Owners of small and medium gardens want a lawn that stays short without weekly work, and without burying a boundary wire. We make garden machines on our own lines and sell them through dealers who also repair them. We need a wire-free robotic lawn mower for this range, at 60,000 a year. At that volume every piece may have its own tooling.

The mower lives outdoors all year, is hosed clean by its owner, and works unattended near children and pets. Any adult must be able to stop it at once without aiming, and lifting it at either end must stop the blades. One person carries it in one hand. Owners change blades, and dealers change batteries, with hand tools and with the body left on.

It charges at our existing dock. Two sprung fingers press inward with 10 N each, on faces 103 mm apart, 187 mm above the ground and 60 mm behind the mower's foremost point. They supply 21 V at 2.2 A.

| Need | Target or limit |
|---|---|
| Length x width x height | at most 650 x 500 x 280 mm |
| Mass | at most 11 kg |
| Lawn kept cut, in a 12-hour day | 700 m² |
| Slope, wet grass | 35 % |
| Dead end in which it turns round | 1.0 m wide |
| Cutting height | from 25 mm or lower to 45 mm or higher |
| Electrical system | 18 V, 40 W mean while mowing |
| Running time per charge | 1.67 h |
| Press on the stop control | 200 N without damage |
| Knock on the tail | 150 N without damage |
| Blades at rest after a stop or lift | within 2 s |
| Water | IPX6 |
| Safety standard | IEC 60335-2-107 |
| Battery and blade change | from outside, body on |

---

**What the bank and the dead end ask**

At 11 kg the mower weighs 108 N. A 35 % slope pulls back with 36 N, and grass adds about 12 N (rolling factor 0.12). On two driven wheels of 104 mm radius that is 48 / 2 x 0.104 = 2.5 N m each.

| Drive | At the brief's limits | Verdict |
|---|---|---|
| Two driven rear wheels, two front casters | swings about the rear axle; the nose is 437 mm away, so it needs 0.87 m | chosen |
| Driven rear axle, steered front wheels | with 307 mm wheelbase and 45° lock, the front corner sweeps 1.26 m | misses 1.0 m in one sweep |

Each gearmotor gives 4.5 N m rated and 7 N m peak, and turns at 35 rpm, or 0.38 m/s. The shaft runs in a 12 x 24 x 6 bearing. If one wheel carries the whole mower, 108 N acts 44 mm outside that bearing, and the 12 mm shaft sees 108 x 44 / 170 = 28 MPa. At 7 N m the shaft's flats press on the wheel's hub with about 25 MPa at their edges, against 45 for ASA. The casters trail by 21 mm and swivel freely.

**Blades that give way**

| Cutter | Energy at 2,500 rpm | Verdict |
|---|---|---|
| One steel bar, 219 x 40 x 2 mm | 19 J | too much near feet |
| Three swinging blades, 35 x 18 x 0.6 mm | 0.7 J each | chosen |

The blades cut a 219 mm circle. At 0.38 m/s that is 300 m²/h, or 500 m² in a run of 1.67 h. From the blade circle to the skirt's outer face is 115 mm at the sides and 142 mm at the nose. A free-running skid plate under the disc keeps stubble off it.

The motor drives the disc directly with 0.11 N m rated, 0.15 peak. Disc, blades and rotor have about 0.00078 kg m², so braking takes 0.00078 x 262 / 0.15 = 1.4 s.

**Thirty millimetres in one turn of the hand**

A motor for the height would need its own gear and sensor for a setting that changes a few times a year. A 3 mm pitch screw would need ten turns. A helical cam with a 36 mm lead does it in 300°, with a scale round the knob. The cam climbs at 16°, steeper than acetal's friction angle (11° at 0.2), so it would run down by itself. A notched wheel and two leaf springs hold it, in 16 settings of 2 mm. Lifting an 11 N head takes about 0.1 N m.

The head slides on two 5.8 mm rods in four plain bushes. Their 0.26 mm of play takes up the scatter between two mouldings. Over a 31.5 mm span it lets the blade tips tilt by 0.26 / 31.5 x 109.5 = 0.9 mm.

**One shell that feels knocks and lifts**

Reading motor current alone finds an obstacle only once the wheels are pushing hard, and can't tell a lift from a slipping wheel. A floating shell covers both. It sits on four sprung posts in rubber grommets with slanted spokes. Pushed, it moves 3 to 4 mm and a magnet shifts over a three-axis sensor. Lifted, the posts rise up to 12 mm, and each has its own magnetic switch.

The stop button is a wide cap on two long arms, pivoted 120 mm ahead of its middle, so a press anywhere sinks it. Stop and lift switches clear a latch that brakes the motors without the processor.

**Finding the way without a wire**

Satellites alone fade beside walls and trees; a camera alone has no fixed map. The mower has both. The antenna sits under the highest plastic cap, with no metal above it, and the camera looks out of the nose.

**Keeping the hose out**

Separate sealed boxes would need a gland at every cable between them. One chassis in two halves needs one long joint: about 1.3 m of 4 mm sponge cord, squeezed by 1.2 mm (30 %), with 14 screws outside it. Sensors read the magnets through closed walls. What must pass has its own seal: lip seals at the axles, O-rings at motor plates and knob spindle, and a rolling boot round the cutting head, whose shaft relies on the motor's sealed bearings. A membrane vent evens the pressure.

**Energy, and the battery's way out**

1.67 h at 40 W is 67 Wh. Ten cells of 2.5 Ah, five in series and two abreast, give 18 x 5 = 90 Wh. Cells of 2 Ah would give 72 Wh, too little once 7 % is lost, and one row of 2.5 Ah would last 1.1 h. Taking the pack out upward would mean removing shell and lid. It leaves through the floor instead, behind a sealed cover with four screws.

**Pieces and processes**

| Pieces | Material | Process | What it asks of the shape |
|---|---|---|---|
| Shell, covers, bumper, chassis, wheels | ASA, for sun and rain | injection moulding | even walls, 0.5 to 5° draft, few slides |
| Motor plates, cup, guide, clamp, disc | PA6-GF30 | injection moulding | seats parallel only where they grip |
| Posts | PBT-GF30, steady in the wet | injection moulding | cored from the foot |
| Cam, notched wheel | acetal | injection moulding | slides for the clip groove |
| Treads | TPU | moulded over the wheels | parting between lug rows |
| Grommets, bellows, boot | EPDM | rubber moulding | thin folds |
| Blades; skid plate | 420 steel; 5052 aluminium | stamping | flat blanks |
| Disc hub | stainless | sintering | straight sides |
| Caster stems | stainless 304 rod | bending | 12 mm bend radius |

Bought: gearmotors, cutting motor, battery, camera, vision computer, antenna, bearings, seals, magnets and standard screws.

**Cables, build and service**

The main board stands across the rear with its plugs along the top. Looms run along the sides, and the cutting motor's lead has slack for the travel. One M12 plug under the nose joins shell and chassis.

The lower chassis takes the cutting unit, drives, boards and battery clamp. The lid takes console, stop button and posts, then closes on the cord. Knob, disc, casters and wheels follow, then the shell, and last the battery from below. Blade screws come out through holes in the skid plate.

**Against the brief**

| Target | Verdict |
|---|---|
| Size | met: 590 x 450 x 250 mm, of 650 x 500 x 280 |
| Mass | met: 9.9 kg of 11, which leaves 1.1 kg for the carrying catch |
| 700 m² a day | met on paper: two runs of 1.67 h with 30 % overlap give 700 m², and 12 h has time for three, with 5 h of mowing and two charges of 1.7 h and their taper; to be tested |
| 35 % slope | torque met, 2.5 of 4.5 N m; grip to be tested, as friction must be near 0.45 to climb nose first and near 0.75 to back uphill; wet grass won't give that, so on slopes, which the tilt sensor reports, the controller turns it on the spot and never backs it uphill, wet or dry, even after a knock; the turns, and braking nose first downhill on lightly loaded rear wheels, to be tested |
| 1.0 m dead end | met: 0.87 m |
| Cutting height, 25 to 45 mm | met: 20 to 50 mm, less the 0.9 mm tilt |
| 18 V, 40 W, 1.67 h | met on paper: 90 / 40 = 2.25 h with a new pack, if it fills, and 1.67 h until 26 % is lost, to age or to the diode that takes part of the dock's 21 V; a full charge takes 5 / 2.2 = 2.3 h and its taper; the charge reached and the mean draw to be tested |
| 200 N on the stop | 5 MPa in a foot that takes it all; the deck under it and off-centre blows to be tested |
| 150 N on the tail | about 26 MPa estimated in the bumper, 29 at notches, of 45; to be tested |
| Blades at rest in 2 s | 1.4 s at peak torque, 1.9 s at rated; to be tested, also with lifts at nose and tail |
| IPX6, IEC 60335-2-107 | to be tested |
| Battery and blades | met: from below, body on |
| Carried in one hand | missed: the tail bumper leaves about 40 mm for fingers, but only the grommets hold the chassis to the shell, and a catch that bears it has still to be worked out; the grip to be tested |
| Dock | met in place: 56 mm strips, 103 mm over their edges, 187 mm up and 60 mm behind the nose; contact not shown, as the edges are 1.2 mm thick and slope by 4.5°: the fingers' size and height scatter must be asked for, and docking tested |
| 60,000 a year | tooling suits it; not costed |

Weak spots, all still open:
- At the lowest cut the skid plate's hub cap is 5.5 mm above the ground. If half the mower grounds on the plate's edge, the plate bends almost to the blade screws; a stiffer plate or a wider gap has to be worked out before release.
- The tyres clear the shell's arches by 3 mm; whether packed wet grass jams them is to be tested.
- A nose lift pulls a front post with an estimated 7.2 N at least. With springs of 0.8 mm wire and six coils, and a late trip point, its switch might need 6.3 N, too close to that. So the springs have 0.7 mm wire and nine coils, 0.38 times as stiff, and the front switches trip at 6 mm of rise. There a spring pushes with 0.08 x 11 = 0.9 N, where the stiffer one would reach 0.21 x 17 = 3.6 N at the end of its travel, which leaves about 6.3 - 2.7 = 3.6 N. All four posts share one spring, so that none can be mixed up. Softer springs hold the shell down less, so false stops on bumps are to be tested before release.
- A full-speed collision holds 0.8 J, more than 3 to 4 mm of soft travel absorbs, so the camera must slow the mower first, which has yet to be proved.
- Carrying by the shell hangs the chassis on the grommets; their hold needs a pull test. As the chassis could drop on someone's feet, a positive catch must bear it before release, leave the shell's lift and sideways travel free and still let dealers take the shell off. Where it hooks, and how it bears a chassis that hangs nose down from the bumper, has still to be worked out.

The model doesn't have this catch yet.

design.py (build123d, millimetres) builds the pieces and their assembly, and ends with product, the parts list, where each made piece names the folder of its shop programs. Its other words: bodies: what moves as one, the first standing still; joins: how the copies of a body hold; joints: a tree, each at 0 in the pose drawn; holds_by: the pair that keeps a setting, or hand, or load; stops: copies that meet at the end of a range; followers: pushed along until they touch; rolls: how it runs on the floor; springs: their two ends; cables: drawn only; order: each copy with the way it comes from, and how far; show: about six seconds of the product at work; along: threaded on before the wire is fixed; slings: cloth or cord fast to two bodies; bends: pressed aside as the other moves; yearly: how many are made in a year; spec: the ratings, loads, sizes and flows of such a product; turn: leaves its place by turning; drives: what moves each axis. Part 1 of 4:

FILE: design.py
"""Wire-free robotic lawn mower. The nose points to -y, +x is its left, the rear axle lies over y = 0."""
import math
from functools import cache

from build123d import *


# Outlines are lists of corners (x, y, radius); both() mirrors a half about x = 0.
DRAFT, RIB_DRAFT, RIB = 1, 0.6, 1.8
SHUT_OFF = 5  # the lean of an edge along which a mould's halves shut on each other
COVE, RIB_ROOT = 1.2, 0.5  # the radius of an inside corner between thin walls, and at a rib's root
GATE_ROOM = 0.4  # a gated edge stands back by this, for the gate's vestige
SWEEP = 999  # a corner rounded as far as its two sides allow
SMALL_SCREW, COVER_SCREW, CHASSIS_SCREW = 2.9, 3.5, 4.2  # thread-forming screws for plastics
PILOT = {SMALL_SCREW: 2.3, COVER_SCREW: 2.8, CHASSIS_SCREW: 3.35}
CLEAR = {SMALL_SCREW: 3.3, COVER_SCREW: 4, CHASSIS_SCREW: 4.7}
BOSS = {SMALL_SCREW: 6.5, COVER_SCREW: 7.5, CHASSIS_SCREW: 9}
COVER_ROOM = 0.8  # round the top cover's bosses and screws, which lie far apart
BEARING_608, BEARING_6901 = (8, 22, 7), (12, 24, 6)  # bore, outside, width
PRESS, GLUE, PLAY = 0.05, 0.1, 0.15  # a seat is so much smaller, or larger, than what it takes

# ---- Body: the roof is a net of heights, half a row each, from tail to nose
ROOF_X = (0, 38, 76, 108, 138, 166, 192, 215)
ROOF_BACKSWEEP = (0, 2, 9, 24, 44, 62, 76, 86)
ROOF_ROWS = [  # y in the middle, share of the backsweep, heights
    (166, 0.45, (164, 164, 165, 166, 167, 164, 157, 151)),
    (140, 0.7, (193, 193, 196, 200, 205, 205, 198, 191)),
    (122, 1, (215, 215, 218, 223, 231, 236, 234, 225)),
    (106, 1, (221, 220, 220, 227, 236, 240, 234, 225)),
    (70, 0.75, (224, 223, 222, 229, 237, 241, 235, 226)),
    (25, 0.4, (227, 226, 224, 228, 238, 242, 236, 226)),
    (-20, 0.1, (229, 228, 225, 228, 237, 242, 237, 225)),
    (-55, 0, (231, 230, 226, 228, 235, 240, 232, 218)),
    (-90, 0, (233, 232, 227, 226, 229, 227, 215, 203)),
    (-130, 0, (233, 232, 227, 224, 219, 210, 197, 186)),
    (-175, 0, (231, 230, 226, 221, 207, 191, 179, 169)),
    (-225, 0, (225, 223, 220, 214, 198, 178, 163, 151)),
    (-275, 0, (213, 212, 208, 202, 190, 173, 154, 137)),
    (-325, 0, (196, 195, 189, 183, 175, 161, 143, 127)),
    (-380, 0, (167, 166, 160, 154, 148, 141, 129, 117)),
    (-435, 0, (133, 132, 128, 123, 119, 116, 112, 108)),
]
FLANK_Z = 150
FLANK = [  # x, y at FLANK_Z, lean in degrees
    (0, -419, 1.5), (58, -415, 1.5), (100, -406, 1.5), (130, -391, 1.5), (151, -372, 1.5), (164, -350, 1.5), (173, -325, 1.5), (177, -288, 1.5),
    (177, -246, 1.5), (180, -208, 2), (185, -172, 5), (192, -138, 8), (202, -100, 10), (206, -55, 6), (205, 0, 3), (197, 50, 2),
    (186, 84, 1), (168, 105, 1), (137, 126, 2), (93, 141, 4), (45, 147, 4), (0, 149, 4),
]
CREASE_Z = 80
SKIRT = [  # the crease (x, y), the shoulder and the top of the ledge (x, y, z)
    ((0, -437), (0, -432, 106), (0, -423, 126)),
    ((52, -433), (51, -428, 106), (51, -419, 126)),
    ((100, -422), (97, -418, 107), (96, -410, 127)),
    ((143, -407), (138, -403, 108), (131, -394, 130)),
    ((180, -388), (172, -385, 109), (153, -374, 133)),
    ((205, -364), (193, -361, 110), (167, -351, 136)),
    ((218, -334), (203, -332, 112), (176, -325, 140)),
    ((223, -295), (206, -295, 116), (180, -288, 146)),
    ((225, -245), (209, -245, 121), (180, -246, 155)),
    ((225, -200), (212, -200, 127), (178, -205, 165)),
    ((224, -165), (213, -165, 132), (180, -168, 165)),
    ((217, -140), (209, -140, 137), (186, -140, 158)),
    ((208, -118), (204, -118, 142), (191, -118, 153)),
    ((210, -95), (208, -95, 146), (196, -95, 156)),
]
SKIRT_TUCK = 1.3  # under the crease the skirt turns in less far, so that its core draws straight
SHOULDER_BLEND = 4.5
SHELL_WALL, COVER_WALL, DECK_DEPTH, SEAM, COLLAR_Z = 3.4, 3, 3.7, 0.8, 212
TAIL_SEAM_Z = 178
ARCH = [  # y, z, radius: all that is cut from under the shell, seen from the side
    (-460, 0, 0), (-460, 47, 0), (-215, 50, 6), (-199, 38, 12), (-121, 38, 12), (-115, 141, 16), (-48, 211, 30), (50, 211, 30),
    (95, TAIL_SEAM_Z, 4), (180, TAIL_SEAM_Z, 0), (180, 0, 0),
]
COVER_LIP = [(92, -416, 1), (134, -398, SWEEP), (162, -370, SWEEP), (177, -332, SWEEP), (181, -285, SWEEP), (179, -214, 1)]
COVER_SIDE = [(131, -175, 22), (147, -112, 80), (166, -73, 20), (195, -49, 14), (196, 20, SWEEP), (186, 64, SWEEP), (162, 95, SWEEP),
              (128, 117, SWEEP), (85, 129, 5), (71, 115, 4), (77, 0, SWEEP)]
HATCH_CORNER = (77, -144)
COVER_SLOT = [(*HATCH_CORNER, 20), (71.3, -215, SWEEP), (62, -277.5, 16), (0, -279, SWEEP)]
NOSE_SLOT = [(0, -315, SWEEP), (58, -317, 18)]
CONSOLE_OPENING = [(0, 109, SWEEP), (52, 106, 12), (59, 50, SWEEP), (62, -30, SWEEP), (57, -105, SWEEP), (49, -133, 10), (0, -141, SWEEP)]
HATCH = [(0, -142, SWEEP), (46, -132, 2), (75.6, -145, 1), (70, -215, SWEEP), (59, -273, 17), (0, -275, SWEEP)]
HATCH_RISE, HATCH_BEVEL, HATCH_OPEN = 5, 20, 90
HINGE_Y, HINGE_Z, HINGE_LUG_X, HINGE_PIN = -256, 207.5, (45, 60), (3, 28)
HINGE_TAIL, LEDGE_Y = (1.4, 17.5), -242  # the outer lugs' tails (rear face, length) swing up against a ledge of the shell
CATCHES, CATCH_Z, CATCH_MAGNET, FINGER_DIP = [(66, -162), (-66, -162)], 220.5, (6, 3), (20, 219.5)
KNOB_OPENING = [(0, -152, 0), (54, -152, 10), (55, LEDGE_Y, 2), (65, LEDGE_Y, 2), (62, -282, 14), (0, -282, 0)]
CAMERA_OPENING = [(0, -346, 0), (47, -346, 8), (55, -409, 0), (0, -409, 0)]
CHIN = [(0, 113, 0), (62, 113, 3), (74, 130, 3)]  # x, z: the camera housing's lower edge
COVER_BOSSES = [(92, -232), (97, 84), (168, -8), (158, -255), (122, -372), (26, -298)]  # left half
NOSE_BOSSES = [(40, -331), (68, -383)]
BOSS_DROP, WELL_FLOOR = 16, 2.5
BUMPER_X = (0, 60, 110, 150, 182)
BUMPER_ROWS = [(64, (140, 134, 113, 86, 54)), (96, (153, 148, 129, 102, 70)), (106, (153, 149, 133, 106, 74)), (120, (143, 141, 133, 110, 78)),
               (128, (143, 141, 133, 112, 80)), (140, (153, 149, 137, 116, 84)), (160, (153, 149, 138, 120, 90)), (186, (146, 143, 134, 119, 93))]  # z, y at each x
BUMPER_EDGE = [(0, 70, 0), (140, 72, 14), (156, 112, 40), (159, 156, 20), (174, TAIL_SEAM_Z - SEAM, 2), (0, TAIL_SEAM_Z - SEAM, 0)]  # x, z
BUMPER_BOSSES, BUMPER_PILOTS, BUMPER_TAB_Z, TAB = [(40, 127), (140, 74)], (30, 16), 172, 3
BUMPER_CONE, BUMPER_CORE, BUMPER_RIB = 3.5, (5, 187), (37, 193)  # the outer bosses are ribbed, hollow cones: their lean, their core's d and z, their rib's length and z
BUMPER_TAB, BUMPER_REACH = (17, 7), (36, 55)  # a tab's width and its length ahead of the screw; each tab's length behind it
BUMPER_GUSSET = (6.3, 2.5, 7, 48)  # from the screw, thickness at the root, depth at the tip and at the root

# ---- Camera housing
TOWER_FOOT, TOWER_HEAD = (54, -425.5, 110), (38, -416.5, 200)  # half width, front, z
TOWER_TOP_Z, TOWER_TOP_Y, TOWER_SLOPE, TOWER_BLEND = 190, -410, 4.5, 4.5
APRON_LEAN = 14
WING = [(33, -411, 0), (58, -409.5, 5), (52, -344, 3), (33, -342.5, 0)]
WING_TIP_X, CONTACT_Y, CONTACT_Z = 50.5, -377, 187
CONTACT_L, CONTACT_T, CONTACT_ROOT_X = 56, 1.2, 31
BLADE_TAB, BLADE_TAB_Y = (9.5, 12), 18  # a flat tab to DIN 46244, 9.5 x 1.2, takes the charge lead's receptacle
WING_BOSS, WING_LUG_Z, BEZEL_BOSS, BEZEL_LUG_Z = (25, -385), 180, (16.5, -398), 174
WINDOW_MOUTH, WINDOW_THROAT = (-427, 41, 125, 177), (-411, 31.5, 139.5, 174.5)  # y, half width, bottom, top
BEZEL_SEAM = 0.4
GLASS, CAMERA_Z, CAMERA_EAR_X, CAMERA_EAR_Y = (57, 29, 2), 157, 24, -398
LENS_D, LENS_TUBE_D, LENS_RING = 18, 24.4, (18, 1.5)  # a tube of the bezel and an O-ring shut the room between glass and lens

# ---- Chassis, inside
WALL, SPLIT_Z, FLOOR_Z, BAY_Z, DECK_Z, NOSE_DECK_Z = 3.5, 140, 100, 62, 190, 158
CHASSIS = [(0, -345, 0), (78, -345, 25), (122, -270, 40), (122, 70, 20), (92, 100, 20), (0, 100, 0)]
TUB_DRAFT, LID_DRAFT, FLANGE_W, TUB_BLEND, LID_BLEND = 3, 5, 19, 6, 5.3
CORD_D, GROOVE, GROOVE_DEPTH, CORD_SQUEEZE = 4, (1.2, 5.8), 5, 1.2
CHASSIS_SCREWS = [(38, -358.5), (117, -305), (135.5, -205), (135.5, -125), (135.5, -45), (135.5, 45), (55, 113.5)]
FLANGE_RIBS_Y, FLANGE_TRAYS_Y, FLANGE_LIP = (-247, -190, -165, -85), [(-262, -104), (-56, -34)], (2, 5)  # a lip, so thick and deep, runs round each tray
FLANGE_BOSS, FLANGE_PIN, DIMPLES = (135.5, -226, 120), (135.5, -112), [(0, -301, FLOOR_Z), (0, 10, BAY_Z)]
BAY_R = (172, 128)  # the hollow round the disc, at the bay's bottom and at the floor
BATTERY, BATTERY_AT, CLAMP_X, CLAMP_Z, PAD_T, PAD_SQUEEZE = (104, 40, 70), (0, 46, 68), 68, 120, 3, 1
CLAMP_RING = (9.6, 13.4, 2)  # bore, outside and height of the rings that centre the clamp's feet on their pillars
DOOR_PLAY, DOOR_COLLAR_Z, DOOR_GROOVE = 0.7, 79, (2.6, 7.2)  # the battery goes in through the floor; the groove round that opening takes a sponge cord
LEAD_ROOM, LEAD_RIB_X = 7.5, 41  # the battery's lead comes down behind the pack, and two ribs keep the pack off it
DOOR_T, DOOR_DISH, DOOR_FLANGE, DOOR_EAR, TONGUE_PLAY = 3, 6, 9, 6.5, 0.4  # the battery cover
DOOR_SCREW, DOOR_REST = (30, 36.5), 22  # its screws, from its middle, and the length over which the pack rests on its two ribs
PACK_SOCKET, PACK_NOSE, PACK_PLUG, PACK_LATCH = (-46.5, -1), (6, 12, 8), (16, 17, 8), (1, 4, 0.4)  # in the pack's underside; the plug's nose and body; its latch: thickness, width, barb
PACK_STRAP = (40, 16, 5, 0.8)  # length, width, sag and thickness of the pack's pull strap
BOARD_T = 1.6
MAIN_BOARD, MAIN_BOARD_AT, BOARD_FORKS_X, BOARD_BACKS_X = (188, 90), (0, 85.6, 125), (-16, 16), (-81, -55, -31.5, 31.5, 56.5, 81)
EDGE_TRIM, TRIM_SQUEEZE = (50, 4.4, 3, 2), 0.4  # length, width, legs and back of the rubber channel on the main board's top edge
SENSOR_BOARD, SENSOR_BOARD_AT, SENSOR_HOLES_X, SENSOR_PLUG_X = (162, 22), (0, -303, 123), 75, -25
REAR_BOARD, REAR_BOARD_AT, REAR_HOLES_X, REAR_PLUG_X = (214, 16), (0, 25, 155), 80, -68
BUMP_BOARD, BUMP_BOARD_AT, BUMP_HOLES_Y, BUMP_MAGNET_Z = (30, 34), (90, -38, 177.4), 13, 194  # the magnet hangs on the shell, over the board
PLUG_AT, PLUG_D, PLUG_SEAT_Z, PLUG_NECK_D, PLUG_LUG = (50, -311), 45, 108, 26, (16.5, 9)  # the service socket behind this plug is left out
PLUG_RING, PORT_RING, SPINDLE_RING, KEY_RING, MOTOR_RING = (41, 2.5), (44, 2), (16, 2), (11, 1.5), (46, 1.5)  # O-rings: bore, cord
RING_SQUEEZE = 0.22
VENT_AT, VENT_D = (-85, -90), 12
INLET_AT, INLET_HOLE, INLET_FACE_D, INLET_TAIL, INLET_RING = (0, -343, 118.5), 16.2, 23, 15, (16, 1.5)  # an M12 panel socket to IEC 61076-2-101, with an M16 x 1.5 shank
SHELL_PLUG = (30, 29)  # how far the angled plug's arm lies from the wall, and its length
CAMERA_CABLE_D, CHARGE_LEAD_D = 5, 2.2
DUCT_AT, DUCT_D = (0, -35), 26
VISION, VISION_AT, VISION_EAR_X = (100, 40, 18), (20, -92, 178), 56

# ---- Drive
WHEEL_R, TYRE_R, RIM_R, TYRE_W, WHEEL_X = 104, 99, 94.5, 32, 165
LUGS, LUG_PHASE, SPOKES = 16, -4.5, 6
WEB_Z, WEB_T, HUB_Z, HUB_D, SPOKE_Z, LINER_T = 21, 3.2, (-9, 15), 19, 3, 2.4
SLOT_R, SLOT_W, HOOK_Z, HOOK_BARB = (44, 77), 10, 8, 0.6
HOOK_W, HOOK_LEAN, COVER_FOOT = 7.4, 3.5, 0.9  # the foot's chamfer clears the wheel's fillet
PORT_X, PORT_SCREW, PORT_D, PLATE_T = 134, 21, 43, 4
GEAR_D, GEAR_FLANGE_D, GEAR_PCD, AXLE_D, AXLE_END_D, AXLE_FLATS = 36, 42, 35, 12, 11.9, 8.5
SEAL_Z, SHAFT_SEAL = 8, (12, 22, 7)

# ---- Casters
CASTER_R, CASTER_W, CASTER_X, SWIVEL_Y, TRAIL, CASTER_GROOVES = 40, 42, 142, -328, 21, 18
CASTER_SEAT_Z, DRAIN_D, DRAIN_R = 15, 12, 28
STEM_D, STEM_BEND_R, STEM_OFFSET, STEM_ARM_Z, STEM_TOP_Z, STEM_THREAD = 8, 12, 40, 87, 153, 13
TOWER_Z, CROSS_PIN, WASHER_M8 = 112, (3, 16), (8.2, 12, 1.5)
SLEEVE_HOLE, STEM_LEAD = 12.5, 0.8  # a web centres each spacer sleeve, and the stem's chamfer finds it

# ---- Cutting head, drawn at its highest
HEAD_Y, CUT_Z, CUT_RANGE = -185, 50, 30
PIVOT_R, BLADES, BLADE = 87.5, 3, (35, 18, 0.6)
BLADE_TIP, BLADE_HOLE, BLADE_BEVEL = 22, 6.3, 15
DISC_Z, DISC_R, DISH_Z, SHOULDER = 51.2, 96, 61, (6, 1.4)
INSERT, DISC_HUB_D, HUB_PLAY, DISC_HUB_HEX = (5.6, 6), 12.4, 0.1, (16, 60.5, 64.5)  # the insert's hole and length; the hexagon's width, bottom and top
SKID_Z, SKID_T, SKID_D, SKID_HOLE, SKID_CAP_D, SKID_SCREW_R, SKID_BEARING_Z = 43, 1.5, 200, 12, 55, 19, 46
SPINDLE_D, SPINDLE_FLAT, SPINDLE_STEP_Z = 8, 7, 70
GUARD_Z, GUARD_R, GUARD_SCREW_R, GUARD_SCREWS = 69, 102, 31, 6
MOTOR_Z, MOTOR, MOTOR_PCD, MOTOR_WASHER, DOWEL_D = 75.5, (52, 43), 38, (12, 1.6), 3
CUP_R, CUP_TOP_Z, CUP_FLANGE_R, CUP_SCREW_R = 38, 166, 47, 42
ROD_X, ROD, ROD_Z, ROD_SOCKET_Z, ROD_SLOT = 62, (5.8, 80), 104, 109.3, 0.7  # the slot's room to either side
RUNNER_D, RUNNER_Z, ARM_Z = 13, (141, 170.5), 152  # each rod runs in two bushes, at the ends of a tube on an arm of the cup
BUSH, BUSH_FLANGE, BUSH_PLAY = (6, 8, 6), (12, 1), 0.06  # a plain bush to ISO 3547-1; the rods are ground under its size, to take up the scatter of their distance
BOOT_T, BOOT_WEB, BOOT_SQUEEZE, BOOT_R, BOOT_FOLD, CUFF_R = 1.6, 0.8, 0.4, 56, (40, 46.6, 118.6), 34.5  # the fold: inner and outer radius, top
RING_SIDE, RING_T, RING_SCREW, RING_SCREW_R = 156, 4, 65, 62
WELL_R, GUIDE_Z, GUIDE_TOP_Z, GUIDE_SCREW = 50, 120, 175, 44
CAM_R, CAM_Z, CAM_TURN, CAM_HIGH_Z, FINGER_R = (19, 22), 123, 300, 160, 2
CAM_STEM_D, CAM_KEY, CAM_TOP_Z = 17, (11, 8.5), 208
CLIP = (7, 14, 0.9)  # groove, outside and thickness of a retaining washer to DIN 6799
DETENT_R, NOTCHES, NOTCH_ANGLE, DETENT_TOP_Z, DETENT_HUB = (19.1, 21.5), 18, 13, 181, (16, 194)  # one notch is 2 mm of cut
SPINDLE_GLAND = (19.45, 178.6, 181.3)  # the O-ring's room, between a step of the detent wheel and the lid: diameter, bottom, top
LEAF_T, LEAF_W, LEAF_BEND_R, LEAF_FOOT, LEAF_Y, LEAF_SCREW, LEAF_Z = 0.5, 4.5, 2, 9, -27, (-33, -20), 183
KNOB_D, KNOB_Z, KNOB_LUG, KNOB_STOP_R = 54, (193, 219), 4.5, (18.3, 21.4)
TICKS = CAM_TURN * NOTCHES // 360 + 1

# ---- Shell mounts
POSTS = [(62, -303, NOSE_DECK_Z, 0), (99, 25, DECK_Z, 90)]  # x, y, the deck's z, way of the cap
SOCKET_D, SOCKET_DEPTH, POST_D, POST_NECK, POST_CAP_SCREW, LIFT = 17, 26, 10, (6.5, 17, 25.5), 17, 12
CAP_T, CAP_COLLAR, CAP_RING = 3.2, (8.45, 8.95, 5.6, 8), (19, 1.5)  # the collar: radii of its groove and barb, heights of its barb and top
BELLOWS_T, BELLOWS_R, BELLOWS_PITCH, BELLOWS_FOLDS, BELLOWS_LIP = 0.8, (9.4, 12.7), 3.8, 3, (4.3, 14.1, 15.7)  # the lip: radius, bottom, top
CUFF_TOP_Z = CAP_COLLAR[2] - 0.2
BREATHER_D = 1.3  # two holes in the bellows' lowest fold, below the top of the cap's collar
GROMMET_HOLE, GROMMET_D, GROMMET_WELL, GROMMET_LIP = 31, 35, 38, 3
GROMMET_SPOKES, SPOKE_T, SPOKE_R, SPOKE_SWEEP = 6, 1.6, (5.8, 13), 25  # slanted spokes let the shell give sideways
POST_SPRING, LIFT_MAGNET = (0.7, 15, 9, 28), (8, 4)  # wire, outside, coils, free length; diameter, height

# ---- Console and stop button
KEYPAD_Z, CONSOLE_WALL, GASKET_T, GASKET_SQUEEZE = 220, 2.6, 1.5, 0.5
CONSOLE = [(0, 55, 0), (54, 55, 5), (58, -25, 200), (50, -123, 16), (0, -126, SWEEP)]
CAP_LEVELS = [  # z and outline of the antenna cap
    (KEYPAD_Z - 6, [(0, -17, 0), (55, -17, 6), (48, -120, 14), (0, -123, SWEEP)]),
    (231, [(0, -28, 0), (52, -28, 6), (46, -116, 14), (0, -119, SWEEP)]),
    (249, [(0, -44, 0), (38, -44, 6), (31, -97, 9), (0, -99, SWEEP)]),
]
FILM, FILM_T, CONSOLE_GROOVE_Y = [(0, 51, 0), (50, 51, 4), (53, -11, 4), (0, -11, 0)], 1, (-18, -16.5)
KEYS = [(-18, 34, 32, 15), (18, 34, 32, 15), (-28, 15, 16, 15), (0, 15, 32, 15), (28, 15, 16, 15)]  # x, y, width, depth; the last two are START and on/off
INDICATOR, INDICATOR_T = [(0, 2, 0), (23, 2, 2), (32, -11, 0.5), (0, -11, 0)], 1.2  # a little thicker than the keypad, to fill its mould
LAMPS, LIGHT_PIPE_D, LIGHT_PIPE_Z = [(x, -4.5) for x in (-14, 0, 14)], 3, 211
CONSOLE_BOSSES = [(47.5, 12, DECK_Z), (37, -104, DECK_Z + 14)]
KEYPAD_BOARD, KEYPAD_BOARD_AT, KEYPAD_HOLES, SWITCH_H = (84, 74), (0, 14, 207.4), [(-36, -14), (36, -14), (0, 44)], 7
KEY_GAP, KEY_HOLE, BUZZER_AT = 0.3, 13, (34, -1)
ANTENNA, ANTENNA_AT, ANTENNA_HOLES_X = (62, 48, 12), (0, -70, 226), 26
STOP_LEVELS = [
    (199, [(0, 57, 0), (53, 57, 4), (48, 103, 11), (0, 106, SWEEP)]),
    (220, [(0, 57.5, 0), (52, 57.5, 4), (47, 102, 11), (0, 105, SWEEP)]),
    (229, [(0, 65, 0), (46, 65, 3), (42, 95, 7), (0, 97, SWEEP)]),
]
STOP_HINGE, STOP_TURN, STOP_ARM_T, TRUNNION_D = (0, -40, STOP_LEVELS[0][0]), 3, 3.4, 4  # the button rocks on two arms that reach forward beside the console
STOP_PILLAR, STOP_EAR_Z, STOP_WASHER, STOP_FEET_Y = (62.5, 76), 208, (11, 0.8), (71, 89)
CRADLE_X, CRADLE_SCREW, CRADLE_Z = (65.8, 71), (70.2, -34.7), 201.1
STOP_SPRING_AT, STOP_SPRING = (18, 80), (0.8, 11, 9, 46)
STOP_MAGNET, STOP_MAGNET_AT = (10, 4), (35, 61, 213.6)  # on edge, south pole toward the nose: its field at the Hall switch turns round as it sinks past


# ---- Features that many pieces share
def tan(degrees):
    return math.tan(math.radians(degrees))


def polar(r, degrees):
    return r * math.cos(math.radians(degrees)), r * math.sin(math.radians(degrees))


def both(half):
    """An outline or a set of places with its mirror image about x = 0."""
    whole = [*half, *((-p[0], *p[1:]) for p in reversed(half) if p[0])]
    return [p for p in whole if p[0] or len(p) != 3 or p[2]]


def corners(a):
    return [(a, a), (-a, a), (-a, -a), (a, -a)]


def rect(x0, x1, y0, y1, r=0):
    return [(x0, y0, r), (x1, y0, r), (x1, y1, r), (x0, y1, r)]


def outline(points, z=0, grow=0):
    """A closed wire of lines and tangent arcs at height z, grown outward by so much."""
    flat = [Vector(p[0], p[1], z) for p in points]
    sense = math.copysign(1, sum(a.cross(b).Z for a, b in zip(flat, flat[1:] + flat[:1])))
    bends = []
    for before, here, after, point in zip(flat[-1:] + flat[:-1], flat, flat[1:] + flat[:1], points):
        a, b = (here - before).normalized(), (after - here).normalized()
        half = tan(a.get_angle(b) / 2)
        corner = here + Vector(a.Y + b.Y, -a.X - b.X) * (sense * grow / (1 + a.dot(b)))
        radius = min(point[2], 0.46 * min((here - before).length, (after - here).length) / half) if len(point) > 2 else 0
        reach = radius and half * max(radius + grow * math.copysign(1, sense * a.cross(b).Z), 0.3)
        bends.append((corner - a * reach, a, corner + b * reach))
    edges = []
    for (start, way, end), following in zip(bends, bends[1:] + bends[:1]):
        if start != end:
            edges.append(Edge.make_tangent_arc(start, way, end))
        edges.append(Edge.make_line(end, following[0]))
    return Wire(edges)


def block(points, z0, z1, draft=DRAFT, grow=0, on=Plane.XY):
    """An outline extruded from z0 to z1, narrowing by the draft."""
    if not draft:
        return on * Solid.extrude(Face(outline(points, z0, grow)), (0, 0, z1 - z0))
    return on * Solid.make_loft([outline(points, z0, grow), outline(points, z1, grow - abs(z1 - z0) * tan(draft))], ruled=True)


def peg(d, z0, z1, draft=DRAFT):
    """A round boss, or the room of a hole: d across at z0, narrowing toward z1."""
    high, foot = abs(z1 - z0), Plane((0, 0, z0), x_dir=(1, 0, 0), z_dir=(0, 0, z1 - z0))
    return Solid.make_cone(d / 2, d / 2 - high * tan(draft), high, foot) if draft else Solid.make_cylinder(d / 2, high, foot)


def stud(d, z0, z1, draft=DRAFT):
    """A peg that is lofted, to meet a sculpted face cleanly."""
    rings = [Edge.make_circle(r, Plane.XY.offset(z)) for r, z in ((d / 2, z0), (d / 2 - abs(z1 - z0) * tan(draft), z1))]
    return Solid.make_loft([Wire([ring.transform_geometry(Matrix())]) for ring in rings], ruled=True)


def bore(d, z0, z1):
    return peg(d, z0, z1, 0)


def pilot(screw, mouth, floor):
    """The room of a cored hole for a thread-forming screw."""
    return peg(PILOT[screw], mouth, floor, RIB_DRAFT)


def seat(d, z0, z1, lead=0.5, drafted=0):
    """The room of a fitting bore with a lead-in at its mouth, z0; behind this it may be drafted for a length."""
    way, r = math.copysign(1, z1 - z0), d / 2
    flare = [(r + drafted * tan(DRAFT), z0 + way * lead)] if drafted else []
    return turned([(0, z0), (r + lead, z0), *flare, (r, z0 + way * (lead + drafted)), (r, z1), (0, z1)])


def turned(profile):
    """A profile of corners (r, z, radius) revolved about z."""
    return Solid.revolve(Plane.XZ * Face(outline(profile)), 360, Axis.Z)


def gland(ring):
    """The height that an O-ring is squeezed to."""
    return ring[1] * (1 - RING_SQUEEZE)


def ring_groove(ring, z, way):
    """The room of an O-ring's groove in a face at z."""
    inside, cord = ring
    return turned(rect(inside / 2 - 0.15 * cord, inside / 2 + 1.2 * cord, z, z + way * gland(ring)))


def bead(r, z, way):
    """A ridge on a face at z, which presses into the boot."""
    return turned([(r - 0.9, z), (r + 0.9, z), (r + 0.4, z + way * BOOT_SQUEEZE), (r - 0.4, z + way * BOOT_SQUEEZE)])


def rib(a, b, z0, z1, thick=RIB):
    """A rib from a to b that stands on z0 and is so thick at its tip, z1."""
    side = (Vector(b) - Vector(a)).normalized().cross(Vector(0, 0, thick / 2))
    return block([tuple(Vector(p) + side * s)[:2] for p, s in ((a, 1), (b, 1), (b, -1), (a, -1))], z1, z0, -RIB_DRAFT)


def flats(d, across, z0, z1, draft=0):
    """A round with two flats."""
    return peg(d, z0, z1, draft) & block(rect(-d, d, -across / 2, across / 2), z0, z1, draft)


def hexagon(across, r=0):
    return [(*polar(across / math.sqrt(3), 60 * k), r) for k in range(6)]


def softened(solid, top, r):
    return solid.fillet(r, [e for e in solid.edges() if abs(e.bounding_box().min.Z - top) < 0.01])


def edges_at(shape, z):
    return [e for e in shape.edges() if all(abs((e @ t).Z - z) < 0.01 for t in (0, 0.5, 1))]


def roots(shape, z):
    """The edges along which walls stand on, or hang from, the face at z."""
    return [e for face in shape.faces().filter_by(Plane.XY) if abs(face.center().Z - z) < 0.01 for wire in face.inner_wires() for e in wire.edges()]


def cut(*shapes):
    add(shapes, mode=Mode.SUBTRACT)


def keep(shape):
    add(shape, mode=Mode.INTERSECT)


def at(x, y, z, way=(0, 0, 1)):
    """A place whose z points the given way."""
    return Plane((x, y, z), x_dir=(0, way[0], 0) if way[0] else (1, 0, 0), z_dir=way).location


SIDE, REAR, DOWN = Plane.YZ, Plane.XZ, (0, 0, -1)  # on REAR, a block's z runs toward the nose


# ---- The skin
def blend(values, t):
    """The cubic B-spline of a row of control values at t."""
    k = min(int(t), len(values) - 2)
    s, row = t - k, [2 * values[0] - values[1], *values, 2 * values[-1] - values[-2]]
    weights = (1 - s) ** 3, 3 * s ** 3 - 6 * s * s + 4, 3 * (s + s * s - s ** 3) + 1, s ** 3
    return sum(w * v for w, v in zip(weights, row[k:k + 4])) / 6


def across(half, u, sign=1):
    return blend([sign * v for v in half[:0:-1]] + list(half), u)


def roof_point(u, v):
    back = across(ROOF_BACKSWEEP, u)
    return Vector(across(ROOF_X, u, -1), blend([y - share * back for y, share, _ in ROOF_ROWS], v), blend([across(z, u) for *_, z in ROOF_ROWS], v))


def solve(rising, value, high):
    low = 0
    for _ in range(24):
        middle = (low + high) / 2
        low, high = (middle, high) if rising(middle) < value else (low, middle)
    return low


@cache
def roof_z(x, y):
    u = solve(lambda u: across(ROOF_X, u, -1), x, 2 * len(ROOF_X) - 2)
    return roof_point(u, solve(lambda v: -roof_point(u, v).Y, -y, len(ROOF_ROWS) - 1)).Z


def under(net):
    return Solid.extrude(Face.make_surface_from_array_of_points(net, tol=0.04, min_deg=3, max_deg=3), (0, 0, -250))


@cache
def roof(depth):
    """All that lies deeper than this under the roof."""
    def point(u, v):
        p = roof_point(u, v)
        return p + (roof_point(u + 0.01, v) - p).cross(roof_point(u, v + 0.01) - p).normalized() * depth
    return under([[point(i / 2, j / 2) for i in range(4 * len(ROOF_X) - 3)] for j in range(2 * len(ROOF_ROWS) - 1)])


def outward(half):
    """The level normals of a half ring that starts at the nose."""
    row = [(-half[1][0], half[1][1]), *half, (-half[-2][0], half[-2][1]) if half[-1][0] == 0 else half[-1]]
    return [Vector(b[1] - a[1], a[0] - b[0]).normalized() for a, b in zip(row, row[2:])]


def flank(wall):
    rings = []
    for z in (120 - wall, 252):
        half = [Vector(x, y, z) - n * (wall + (z - FLANK_Z) * tan(lean)) for (x, y, lean), n in zip(FLANK, outward(FLANK))]
        side = Edge.make_spline(half, tangents=[(1, 0, 0), (-1, 0, 0)])
        rings.append(Wire([side, side.mirror(Plane.YZ)]))
    return Solid.make_loft(rings, ruled=True)


def skirt(inside):
    """The skirt up to its ledge, or the room in it."""
    creases, columns = [s[0] for s in SKIRT], []
    for (crease, shoulder, top), n in zip(SKIRT, outward(creases)):
        n, up = (n if crease[1] < -150 else Vector(1, 0)), Vector(0, 0, 1)
        crease, shoulder, top = Vector(*crease, CREASE_Z), Vector(shoulder), Vector(top)
        below, above = (shoulder + (p - shoulder).normalized() * SHOULDER_BLEND for p in (crease, top))
        crown = (below + above) / 2 if len(columns) == len(SKIRT) - 1 else (below + above + shoulder * 2) / 4
        column = [crease - up * 50 - n * SKIRT_TUCK, crease, below, crown, above, top, top - n * 9 + up, Vector(top.X * 0.6, top.Y * 0.7 + creases[-1][1] * 0.3, 126)]
        walls = [(2, 1), (3.9, 0), (3.3, 1), (3, 1.55), (2.7, 2.1), (2.5, 2.6), (2.3, 3.4), (0, 3.5)]
        columns.append([p - (n * w + up * h + Vector(0, -2 * (crease.Y > -100))) * inside for p, (w, h) in zip(column, walls)])
    steps = [math.dist(a, b) for a, b in zip(creases, creases[1:])]
    along = [sum((steps[::-1] + steps)[:k]) for k in range(2 * len(steps) + 1)]
    curves = [Edge.make_spline([*half[::-1], *(Vector(-p.X, p.Y, p.Z) for p in half[1:])], parameters=along) for half in zip(*columns)]
    body = Solid.make_loft([Wire([c, Edge.make_line(c @ 1, c @ 0)]) for c in curves[:3] + curves[4:]], ruled=True)
    bevel = min(body.faces(), key=lambda f: f.distance_to(curves[3] @ 0.5))
    return Solid(Shell([*(f for f in body.faces() if f != bevel), *Shell.make_loft([Wire([c]) for c in curves[2:5]]).faces()])).fix()


def panel(points, grow=0):
    """A panel's outline as a prism through the roof, opening upward."""
    return block(points, 252, 100, 0.7, grow + 0.6)


def boss_tips(places):
    return [(x, y, round(roof_z(x, y)) - BOSS_DROP) for x, y in both(places)]


def post_places():
    """Each post's foot and the way that its cap lies."""
    return [Location((x, y, z), (0, 0, turn)) for x, y, z, turn in both(POSTS)]


def magnet_seat(way):
    """The room of a catch's magnet, over or under the plane in which the hatch rests."""
    return seat(CATCH_MAGNET[0] + GLUE, CATCH_Z, CATCH_Z + way * (CATCH_MAGNET[1] + PLAY), 0.3)


def make_shell():
    edge = [(0, -432, 0), (205, -432, 0), (205, -213, 0), (*COVER_LIP[-1][:2], 0)]
    recess = both([*edge, *COVER_SIDE, (*HATCH_CORNER, 1), (40, -128, 0), (0, -128, 0)])
    beneath = both([(0, -433, 0), (210, -433, 0), (210, -205, 0), (180, -208, 0), (137, -173, 17), (151, -115, 80), (168.5, -76, 20), (210, -42, 0), (210, 40, 0), (194, 44, 0),
                    (186.5, 69, SWEEP), (165, 98.5, SWEEP), (130, 121, SWEEP), (84, 133, 8), (67, 116, 7), (73, 0, SWEEP), (73, -138, 3), (40, -123, 0), (0, -123, 0)])
    wells, hinge_x = boss_tips(COVER_BOSSES + NOSE_BOSSES), HINGE_LUG_X[0] + HINGE_PIN[1]
    grommet_z, (dip, dip_z) = POST_NECK[1] + GROMMET_LIP, FINGER_DIP
    tail_bosses, tail_cones = (both([place]) for place in BUMPER_BOSSES)
    spared = [*both([(*POSTS[1][:2], GROMMET_WELL + 13), *((*p, 14) for p in BUMPER_BOSSES)]), (*BUMP_BOARD_AT[:2], 20)]  # bosses that hang into the wheel arches
    with BuildPart() as room:
        add(flank(SHELL_WALL))
        keep(roof(SHELL_WALL))
        cut(block(beneath, 252, 100, 0.7) - roof(DECK_DEPTH + SHELL_WALL))
        sides = flank(SHELL_WALL).shell()
        fillet([e for e in room.edges() if e.length > 120 and e.bounding_box().min.Z > 120 and sides.distance_to(e @ 0.5) < 0.01], SHELL_WALL / 2)
        add(skirt(True))
        with Locations(wells):
            cut(stud(13, -WELL_FLOOR, 30, -3))
        with Locations(post_places()):
            cut(stud(GROMMET_WELL + 5, grommet_z, 60, -2))
        cut(Pos(BUMP_BOARD_AT[:2]) * stud(STOP_MAGNET[0] + 4, BUMP_MAGNET_Z, 230, -RIB_DRAFT))
        with Locations(CATCHES):
            cut(stud(15, CATCH_Z - 2.2, 240, -3), stud(CATCH_MAGNET[0] + 4.5, CATCH_Z - CATCH_MAGNET[1] - 2, CATCH_Z, -3))
        cut(block(rect(-dip - 3, dip + 3, -156, -136), dip_z - 3, 240, -SHUT_OFF))
        with Locations(tail_bosses):
            cut(stud(BOSS[CHASSIS_SCREW], BUMPER_TAB_Z, 230, -RIB_DRAFT))
        with Locations(tail_cones):
            cut(stud(BOSS[CHASSIS_SCREW], BUMPER_TAB_Z, 235, -BUMPER_CONE), rib((0, 0), (0, BUMPER_RIB[0]), 234, BUMPER_RIB[1]))
        cut(*(block(rect(s * 58, s * (hinge_x + 3), HINGE_Y - 4.3, HINGE_Y + 4.3), HINGE_Z - 4.2, 220, -SHUT_OFF) for s in (-1, 1)))
        cut(*(block(rect(s * 52, s * 63, LEDGE_Y - 4, LEDGE_Y + 8), HINGE_Z + HINGE_TAIL[0] + 0.05, 222, -SHUT_OFF) for s in (-1, 1)))
        cut(block(both(CONSOLE_OPENING), COLLAR_Z, 240, -DRAFT, 2.2))
    with BuildPart() as shell:
        add(flank(0))
        keep(roof(0))
        cut(panel(recess, SEAM) - roof(DECK_DEPTH))  # the deck under cover, hatch and camera housing
        add(skirt(False))
        cut(room.part)
        cut(block(ARCH, -240, 240, 0, on=SIDE).cut(*(Pos(x, y) * bore(d, 160, 220) for x, y, d in spared)))
        cut(*(block(both(points), 252, 116, DRAFT, 0.5) for points in (CONSOLE_OPENING, KNOB_OPENING, CAMERA_OPENING)))
        cut(block(both([*CHIN[:2], (75, 131.5, 0), (77.5, 160, 0), (0, 160, 0)]), 395, 445, 0, SEAM, REAR) & block(rect(-90, 90, -450, -405), 105, 165, -SHUT_OFF))
        with Locations(wells):
            cut(stud(BOSS[COVER_SCREW] + COVER_ROOM, 0, 20, -3), bore(COVER_SCREW + COVER_ROOM, -4, 0))
        with Locations(post_places()):
            cut(stud(GROMMET_WELL, grommet_z + WELL_FLOOR, 52, -2), bore(GROMMET_HOLE, POST_NECK[1], POST_NECK[2]))
        with Locations(BUMP_BOARD_AT[:2]):
            cut(seat(STOP_MAGNET[0] + GLUE, BUMP_MAGNET_Z, BUMP_MAGNET_Z + STOP_MAGNET[1], 0.3), peg(STOP_MAGNET[0] - 1, BUMP_MAGNET_Z, round(roof_z(*BUMP_BOARD_AT[:2])) - 8, RIB_DRAFT))
        with Locations(CATCHES):
            cut(stud(11, CATCH_Z, 230, -3), magnet_seat(-1))
        cut(block(rect(-dip, dip, -160, -130), dip_z, 240, -DRAFT))  # a finger gets under the hatch here
        cut(*(Pos(p) * pilot(CHASSIS_SCREW, BUMPER_TAB_Z, BUMPER_TAB_Z + depth) for places, depth in zip((tail_bosses, tail_cones), BUMPER_PILOTS) for p in places),
            *(Pos(p) * stud(*BUMPER_CORE, 235, -BUMPER_CONE) for p in tail_cones))
        cut(*(block(rect(s * 58, s * (hinge_x + 0.4), HINGE_Y - 1.6, HINGE_Y + 1.6), HINGE_Z - 1.55, 216, -RIB_DRAFT) for s in (-1, 1)))  # hinge pins lie here
    return shell.part

def cover_stock():
    """The top cover before the roof trims it."""
    shape = [*COVER_LIP, *COVER_SIDE, *COVER_SLOT]
    shape = [*shape, *((-x, y, r) for x, y, r in shape[-2::-1]), (-NOSE_SLOT[1][0], *NOSE_SLOT[1][1:]), *NOSE_SLOT]
    tips = boss_tips(COVER_BOSSES)
    with BuildPart() as room:
        add(roof(COVER_WALL))
        with Locations(tips):
            cut(stud(BOSS[COVER_SCREW], 0, 25, -RIB_DRAFT))
        cut(*(block(rect(s * 68, s * 72.5, HINGE_Y - 1.1, HINGE_Y + 1.1), HINGE_Z + 1.6, 218, -DRAFT) for s in (-1, 1)))  # these keep the hinge pins down
    with BuildPart() as stock:
        add(panel(shape))
        cut(room.part)
        with Locations(tips):
            cut(pilot(COVER_SCREW, 0, BOSS_DROP - 3.5))
    return stock.part


def make_top_cover():
    with BuildPart() as cover:
        add(cover_stock())
        keep(roof(0))
    return cover.part


@cache
def hatch_skin(depth):
    """The roof, raised toward the hatch's front, with a bevel round its nose."""
    def rise(x, y):
        ease = lambda d: (s := min(max(d / HATCH_BEVEL, 0), 1)) * s * (3 - 2 * s)
        return HATCH_RISE * ease(y - HATCH[-1][1] + 2) * ease(79 + 0.13 * (y + 145) - abs(x)) * min(max((-145 - y) / 105, 0), 1)
    return under([[Vector(x, y, roof_z(x, y) + rise(x, y) - depth * 1.04) for x in range(-84, 85, 6)] for y in range(-126, -283, -6)])


@cache
def hatch_blank():
    """The hatch before the bores for its hinge pins."""
    inner, outer, tail_z = HINGE_LUG_X[0] + 1.3, HINGE_LUG_X[1] - 1.3, HINGE_Z - HINGE_TAIL[1]
    with BuildPart() as room:
        add(hatch_skin(COVER_WALL))
        with Locations(CATCHES):
            cut(stud(CATCH_MAGNET[0] + 3, CATCH_Z, 235, -DRAFT))
        for s in (-1, 1):  # each pin stands in two lugs
            cut(rib((s * inner, HINGE_Y - 3.6), (s * inner, HINGE_Y + 12), 230, HINGE_Z - 3.8, 2.6))
            cut(rib((s * outer, HINGE_Y - 8.5), (s * outer, HINGE_Y + 3.6), 230, tail_z, 2.6) - block(rect(-70, 70, HINGE_Y + HINGE_TAIL[0], HINGE_Y + 9), tail_z - 1, HINGE_Z - 3.8, RIB_DRAFT))
    with BuildPart() as hatch:
        add(panel(both(HATCH)))
        keep(hatch_skin(0))
        cut(room.part)
        with Locations(CATCHES):
            cut(magnet_seat(1))
    return hatch.part


def make_hatch():
    with BuildPart() as hatch:
        add(hatch_blank())
        cut(*hinge_bores())
    return hatch.part


def hinge_bores():
    return [at(0, HINGE_Y, HINGE_Z, (s, 0, 0)) * bore(HINGE_PIN[0] - PRESS, HINGE_LUG_X[0] - 1, 120) for s in (-1, 1)]


def fork(width, length, screw, thick=TAB):
    """A level tab under z = 0 that runs from y = length to an open slot for a screw at the origin; it tapers toward its tip."""
    slot, half, slope = CLEAR[screw] / 2, width / 2, tan(0.55)
    plan = [(-half, length), (0.5 - half, -5, 2), (-slot - 0.1, -5), (-slot, slot, slot), (slot, slot, slot), (slot + 0.1, -5), (half - 0.5, -5, 2), (half, length)]
    wedge = [(-6, -7 * slope), (length + 1, length * slope), (length + 1, -thick - length * slope), (-6, 7 * slope - thick)]
    return block(plan, 1, -thick - 1, 0) & block(wedge, -width, width, 0, on=SIDE)


def bumper_skin(depth):
    rings = []
    for z, half in BUMPER_ROWS:
        points = [(x, y - depth, z) for x, y in zip(BUMPER_X, half)]
        points = [*((-x, y, z) for x, y, z in points[:0:-1]), *points]
        rings.append(Wire([Edge.make_spline(points, parameters=[p[0] for p in points]), *Wire.make_polygon([points[-1], (BUMPER_X[-1], 20, z), (-BUMPER_X[-1], 20, z), points[0]], close=False).edges()]))
    return Solid.make_loft(rings, ruled=True)


def bumper_tab(reach):
    """A level tab under z = 0 that runs on two gussets from y = reach to a screw at the origin; it tapers toward its tip."""
    (width, tip), (x, thick, shallow, deep), lean = BUMPER_TAB, BUMPER_GUSSET, 0.55
    side = block([(1 - tip, -1), (reach - 1, -1), (reach - 1, -deep), (1 - tip, -shallow)], -width, width, 0, on=SIDE)
    with BuildPart() as tab:
        add(block(rect(-width / 2, width / 2, -TAB, 0), -reach, tip, lean, reach * tan(lean), REAR))
        add([block(rect(s * x - thick / 2, s * x + thick / 2, -deep - 1, 0), -reach, tip, lean, on=REAR) & side for s in (-1, 1)])
    return tab.part


@cache
def bumper_blank():
    """The bumper before the holes for its screws."""
    tabs = [Pos(*p, BUMPER_TAB_Z) * bumper_tab(reach) for place, reach in zip(BUMPER_BOSSES, BUMPER_REACH) for p in both([place])]
    with BuildPart() as room:
        add(bumper_skin(3.8))
        keep(block(both([*BUMPER_EDGE[:-2], (BUMPER_EDGE[-2][0] + 8, 190, 0), (0, 190, 0)]), -160, -25, -RIB_DRAFT, -4, REAR))
        add(bumper_skin(15))
        add(bumper_skin(6.5) & block(rect(-129, 129, 50, 100), -160, -25, -DRAFT, 0, REAR))  # here the chassis and the screwdriver pass
        cut(*tabs)
    with BuildPart() as bumper:
        add(block(both(BUMPER_EDGE), -160, -30, RIB_DRAFT, 0, REAR))
        keep(bumper_skin(0))
        cut(room.part)
    return bumper.part


def bumper_holes():
    return [Pos(place) * peg(CLEAR[CHASSIS_SCREW], BUMPER_TAB_Z - TAB - 1, BUMPER_TAB_Z + 3, -RIB_DRAFT) for place in both(BUMPER_BOSSES)]


def make_bumper():
    with BuildPart() as bumper:
        add(bumper_blank())
        cut(*bumper_holes())
    return bumper.part


def tower_frame():
    """The plane of the camera tower's top, which falls toward the nose."""
    return Plane((0, TOWER_TOP_Y, TOWER_TOP_Z), x_dir=(1, 0, 0), z_dir=(0, -tan(TOWER_SLOPE), 1))


@cache
def tower(wall):
    with BuildPart() as body:
        add(Solid.make_loft([outline(rect(-w, w, front, -300, 7), z, -wall) for w, front, z in (TOWER_FOOT, TOWER_HEAD)], ruled=True))
        top = [outline(rect(-35, 35, -3, 130, 6), z - wall, grow - wall * 0.4) for z, grow in ((0, 0), (-95, 110))]
        keep(tower_frame() * softened(Solid.make_loft(top, ruled=True), -wall, TOWER_BLEND - wall))
    return body.part.solid()


def apron(wall):
    """The camera housing's plan, with a front that leans back."""
    rings = []
    for z in (100 - wall, 215):
        back, (x, y, _) = (z - 128) * tan(APRON_LEAN) + wall, COVER_LIP[0]
        edge = [(0, -424.5 + back, SWEEP), (68, -421.5 + back, SWEEP), (x + 12, y + 3 + back, 0), (x + 12, -295, 0), (0, -295, 0)]
        rings.append(outline(both(edge), z))
    return Solid.make_loft(rings, ruled=True)


def funnel(grow):
    """The camera's window, widening toward the nose."""
    return REAR * Solid.make_loft([outline(rect(-w, w, low, high, 5), -y, grow) for y, w, low, high in (WINDOW_MOUTH, WINDOW_THROAT)], ruled=True)


def wing_opening(side, grow=0):
    return block([(side * x, y, r) for x, y, r in WING], 200, 140, -RIB_DRAFT, grow)


@cache
def camera_hood():
    """The camera housing before its window."""
    x, y, _ = COVER_LIP[0]
    plan = both([*NOSE_SLOT, (x + (x - NOSE_SLOT[1][0]) * 0.2, y + (y - NOSE_SLOT[1][1]) * 0.2, 0), (0, y + (y - NOSE_SLOT[1][1]) * 0.2, 0)])
    tips = boss_tips(NOSE_BOSSES)
    hung = [(*p, z) for place, z in ((WING_BOSS, WING_LUG_Z), (BEZEL_BOSS, BEZEL_LUG_Z)) for p in both([place])]
    with BuildPart() as room:
        add(apron(COVER_WALL))
        keep(roof(COVER_WALL))
        add(tower(COVER_WALL))
        with Locations(tips):
            cut(stud(BOSS[COVER_SCREW], 0, 30, -RIB_DRAFT))
        with Locations(hung):
            cut(stud(BOSS[SMALL_SCREW], 0, 25, -RIB_DRAFT))
    with BuildPart() as hood:
        add(apron(0))
        keep(roof(0))
        add(tower(0))
        keep(panel(plan, -SEAM))
        keep(block(both([*CHIN, (110, CHIN[-1][1] + 0.5, 0), (110, 220, 0), (0, 220, 0)]), 290, 445, 0, on=REAR))
        cut(room.part)
        cut(wing_opening(1), wing_opening(-1))
        with Locations(tips):
            cut(pilot(COVER_SCREW, 0, BOSS_DROP - 3.5))
        cut(*(Pos(x, y) * pilot(SMALL_SCREW, z, TOWER_TOP_Z - 1.5) for x, y, z in hung))
    return hood.part


def make_camera_housing():
    with BuildPart() as housing:
        add(camera_hood())
        cut(funnel(BEZEL_SEAM))
    return housing.part


def contact_place(side):
    return Location((0, CONTACT_Y, CONTACT_Z), (TOWER_SLOPE, 0, 0)) * Rot(0, 90 - 90 * side, 0) * Pos(0, 0, -CONTACT_T / 2)


def contact_outline():
    half, tip, root, end = CONTACT_L / 2, WING_TIP_X + 1, CONTACT_ROOT_X, CONTACT_ROOT_X - BLADE_TAB[1]
    rear, front = (BLADE_TAB_Y + s * BLADE_TAB[0] / 2 for s in (1, -1))
    return [(tip, -half, 2), (tip, half, 2), (root, half - 1, 1.5), (root, rear, 1), (end, rear, 1.5), (end, front, 1.5), (root, front, 1), (root, 1 - half, 2)]


def make_contact():
    with BuildPart() as contact:
        add(block(contact_outline(), 0, CONTACT_T, 0))
    return contact.part


@cache
def wing_blank():
    ledge = [SIDE * outline(rect(-half, half, low, high, 1), x) for x, half, low, high in ((34, 31.5, -4.2, 5), (WING_TIP_X, 30, -3.2, 2.8))]
    with BuildPart() as room:
        add(roof(COVER_WALL))
        add(tower(COVER_WALL))
    with BuildPart() as wing:
        add(roof(0))
        add(tower(0))
        keep(wing_opening(1, -0.4))
        add(Location((0, CONTACT_Y, CONTACT_Z), (TOWER_SLOPE, 0, 0)) * Solid.make_loft(ledge, ruled=True))
        cut(room.part)
        add(Location((*WING_BOSS, WING_LUG_Z), (0, 0, -90)) * fork(12, 15, SMALL_SCREW))
    return wing.part


def make_left_wing():
    with BuildPart() as wing:
        add(wing_blank())
        cut(contact_place(1) * block(contact_outline(), 0, CONTACT_T, 0))
    return wing.part


def make_right_wing():
    with BuildPart() as wing:
        add(make_left_wing())
        mirror(about=Plane.YZ, mode=Mode.REPLACE)
    return wing.part


def make_bezel():
    y, w, low, high = WINDOW_THROAT
    with BuildPart() as bezel:
        add(funnel(0))
        keep(tower(0))
        cut(funnel(-2.4))
        add(block(rect(-w, w, low, high, 5), -y, -y - 4.4, DRAFT, on=REAR))
        cut(block(rect(-GLASS[0] / 2, GLASS[0] / 2, CAMERA_Z - GLASS[1] / 2, CAMERA_Z + GLASS[1] / 2, 2), -y - GLASS[2], -y + 1, 0, 0.4, REAR))
        with Locations(at(0, 0, CAMERA_Z, (0, 1, 0))):
            add(peg(LENS_TUBE_D, CAMERA_EAR_Y, y + 4, -DRAFT))
            cut(peg(LENS_D + 0.5, CAMERA_EAR_Y, y), bore(LENS_D + 2.5 * LENS_RING[1], CAMERA_EAR_Y, CAMERA_EAR_Y - gland(LENS_RING)))
        with Locations([Location((x, v, BEZEL_LUG_Z), (0, 0, 180)) for x, v in both([BEZEL_BOSS])]):
            add(fork(11, BEZEL_BOSS[1] - y - 3, SMALL_SCREW, 2))
        with Locations([at(s * CAMERA_EAR_X, 0, CAMERA_Z, (0, 1, 0)) for s in (-1, 1)]):
            add(peg(BOSS[SMALL_SCREW] + 0.4, y + 4, CAMERA_EAR_Y))
            cut(pilot(SMALL_SCREW, CAMERA_EAR_Y, y + 4))
    return bezel.part


# ---- Chassis
def screw_boss(screw, root, tip):
    """A boss that stands on root, cored for its screw from the tip."""
    add(peg(BOSS[screw], tip, root, -RIB_DRAFT))
    cut(pilot(screw, tip, root))


def tub(wall):
    """The lower chassis' hull: a deep bay behind, and a raised floor with a round hollow over the cutting head."""
    with BuildPart() as hull:
        add(block(both(CHASSIS), SPLIT_Z, BAY_Z - 8, TUB_DRAFT, -wall))
        sides = hull.part.shell()
        keep(block(both(CHASSIS), SPLIT_Z, BAY_Z + wall, 0, 1))
        with Locations((0, HEAD_Y)):
            cut(turned([(0, BAY_Z - 8), (BAY_R[0] + 9 + wall * 1.55, BAY_Z - 8), (BAY_R[1] + wall * 0.4, FLOOR_Z + wall, 12 + wall), (0, FLOOR_Z + wall)]))
        cut(block([(-400, 0), (-400, FLOOR_Z + wall), (-130 + wall * 0.3, FLOOR_Z + wall), (-36 + wall * 2.3, BAY_Z - 8), (-36, 0)], -150, 150, 0, on=SIDE))
        lower = [e for e in hull.edges() if e.bounding_box().max.Z < SPLIT_Z - 1]
        fillet([e for e in lower if sides.distance_to(e @ 0.5) < 0.01 or e in hull.edges().group_by(Axis.Z)[0]], TUB_BLEND - wall)
    return hull.part


def caster_places():
    return [(s * CASTER_X, SWIVEL_Y) for s in (-1, 1)]


def ring_screws():
    return [*corners(RING_SCREW), *(polar(RING_SCREW_R, 22.5 + 45 * k) for k in range(8))]


def door_outline():
    """The mouth of the battery's opening: the pack, and its lead behind it."""
    half, front, rear = BATTERY[0] / 2 + DOOR_PLAY, BATTERY_AT[1] - BATTERY[1] / 2, BATTERY_AT[1] + BATTERY[1] / 2
    return rect(-half, half, front - DOOR_PLAY, rear + LEAD_ROOM, 8)


def door_middle():
    return BATTERY_AT[1] + (LEAD_ROOM - DOOR_PLAY) / 2


def door_screws():
    return both([(DOOR_SCREW[0], door_middle() + s * DOOR_SCREW[1]) for s in (-1, 1)])
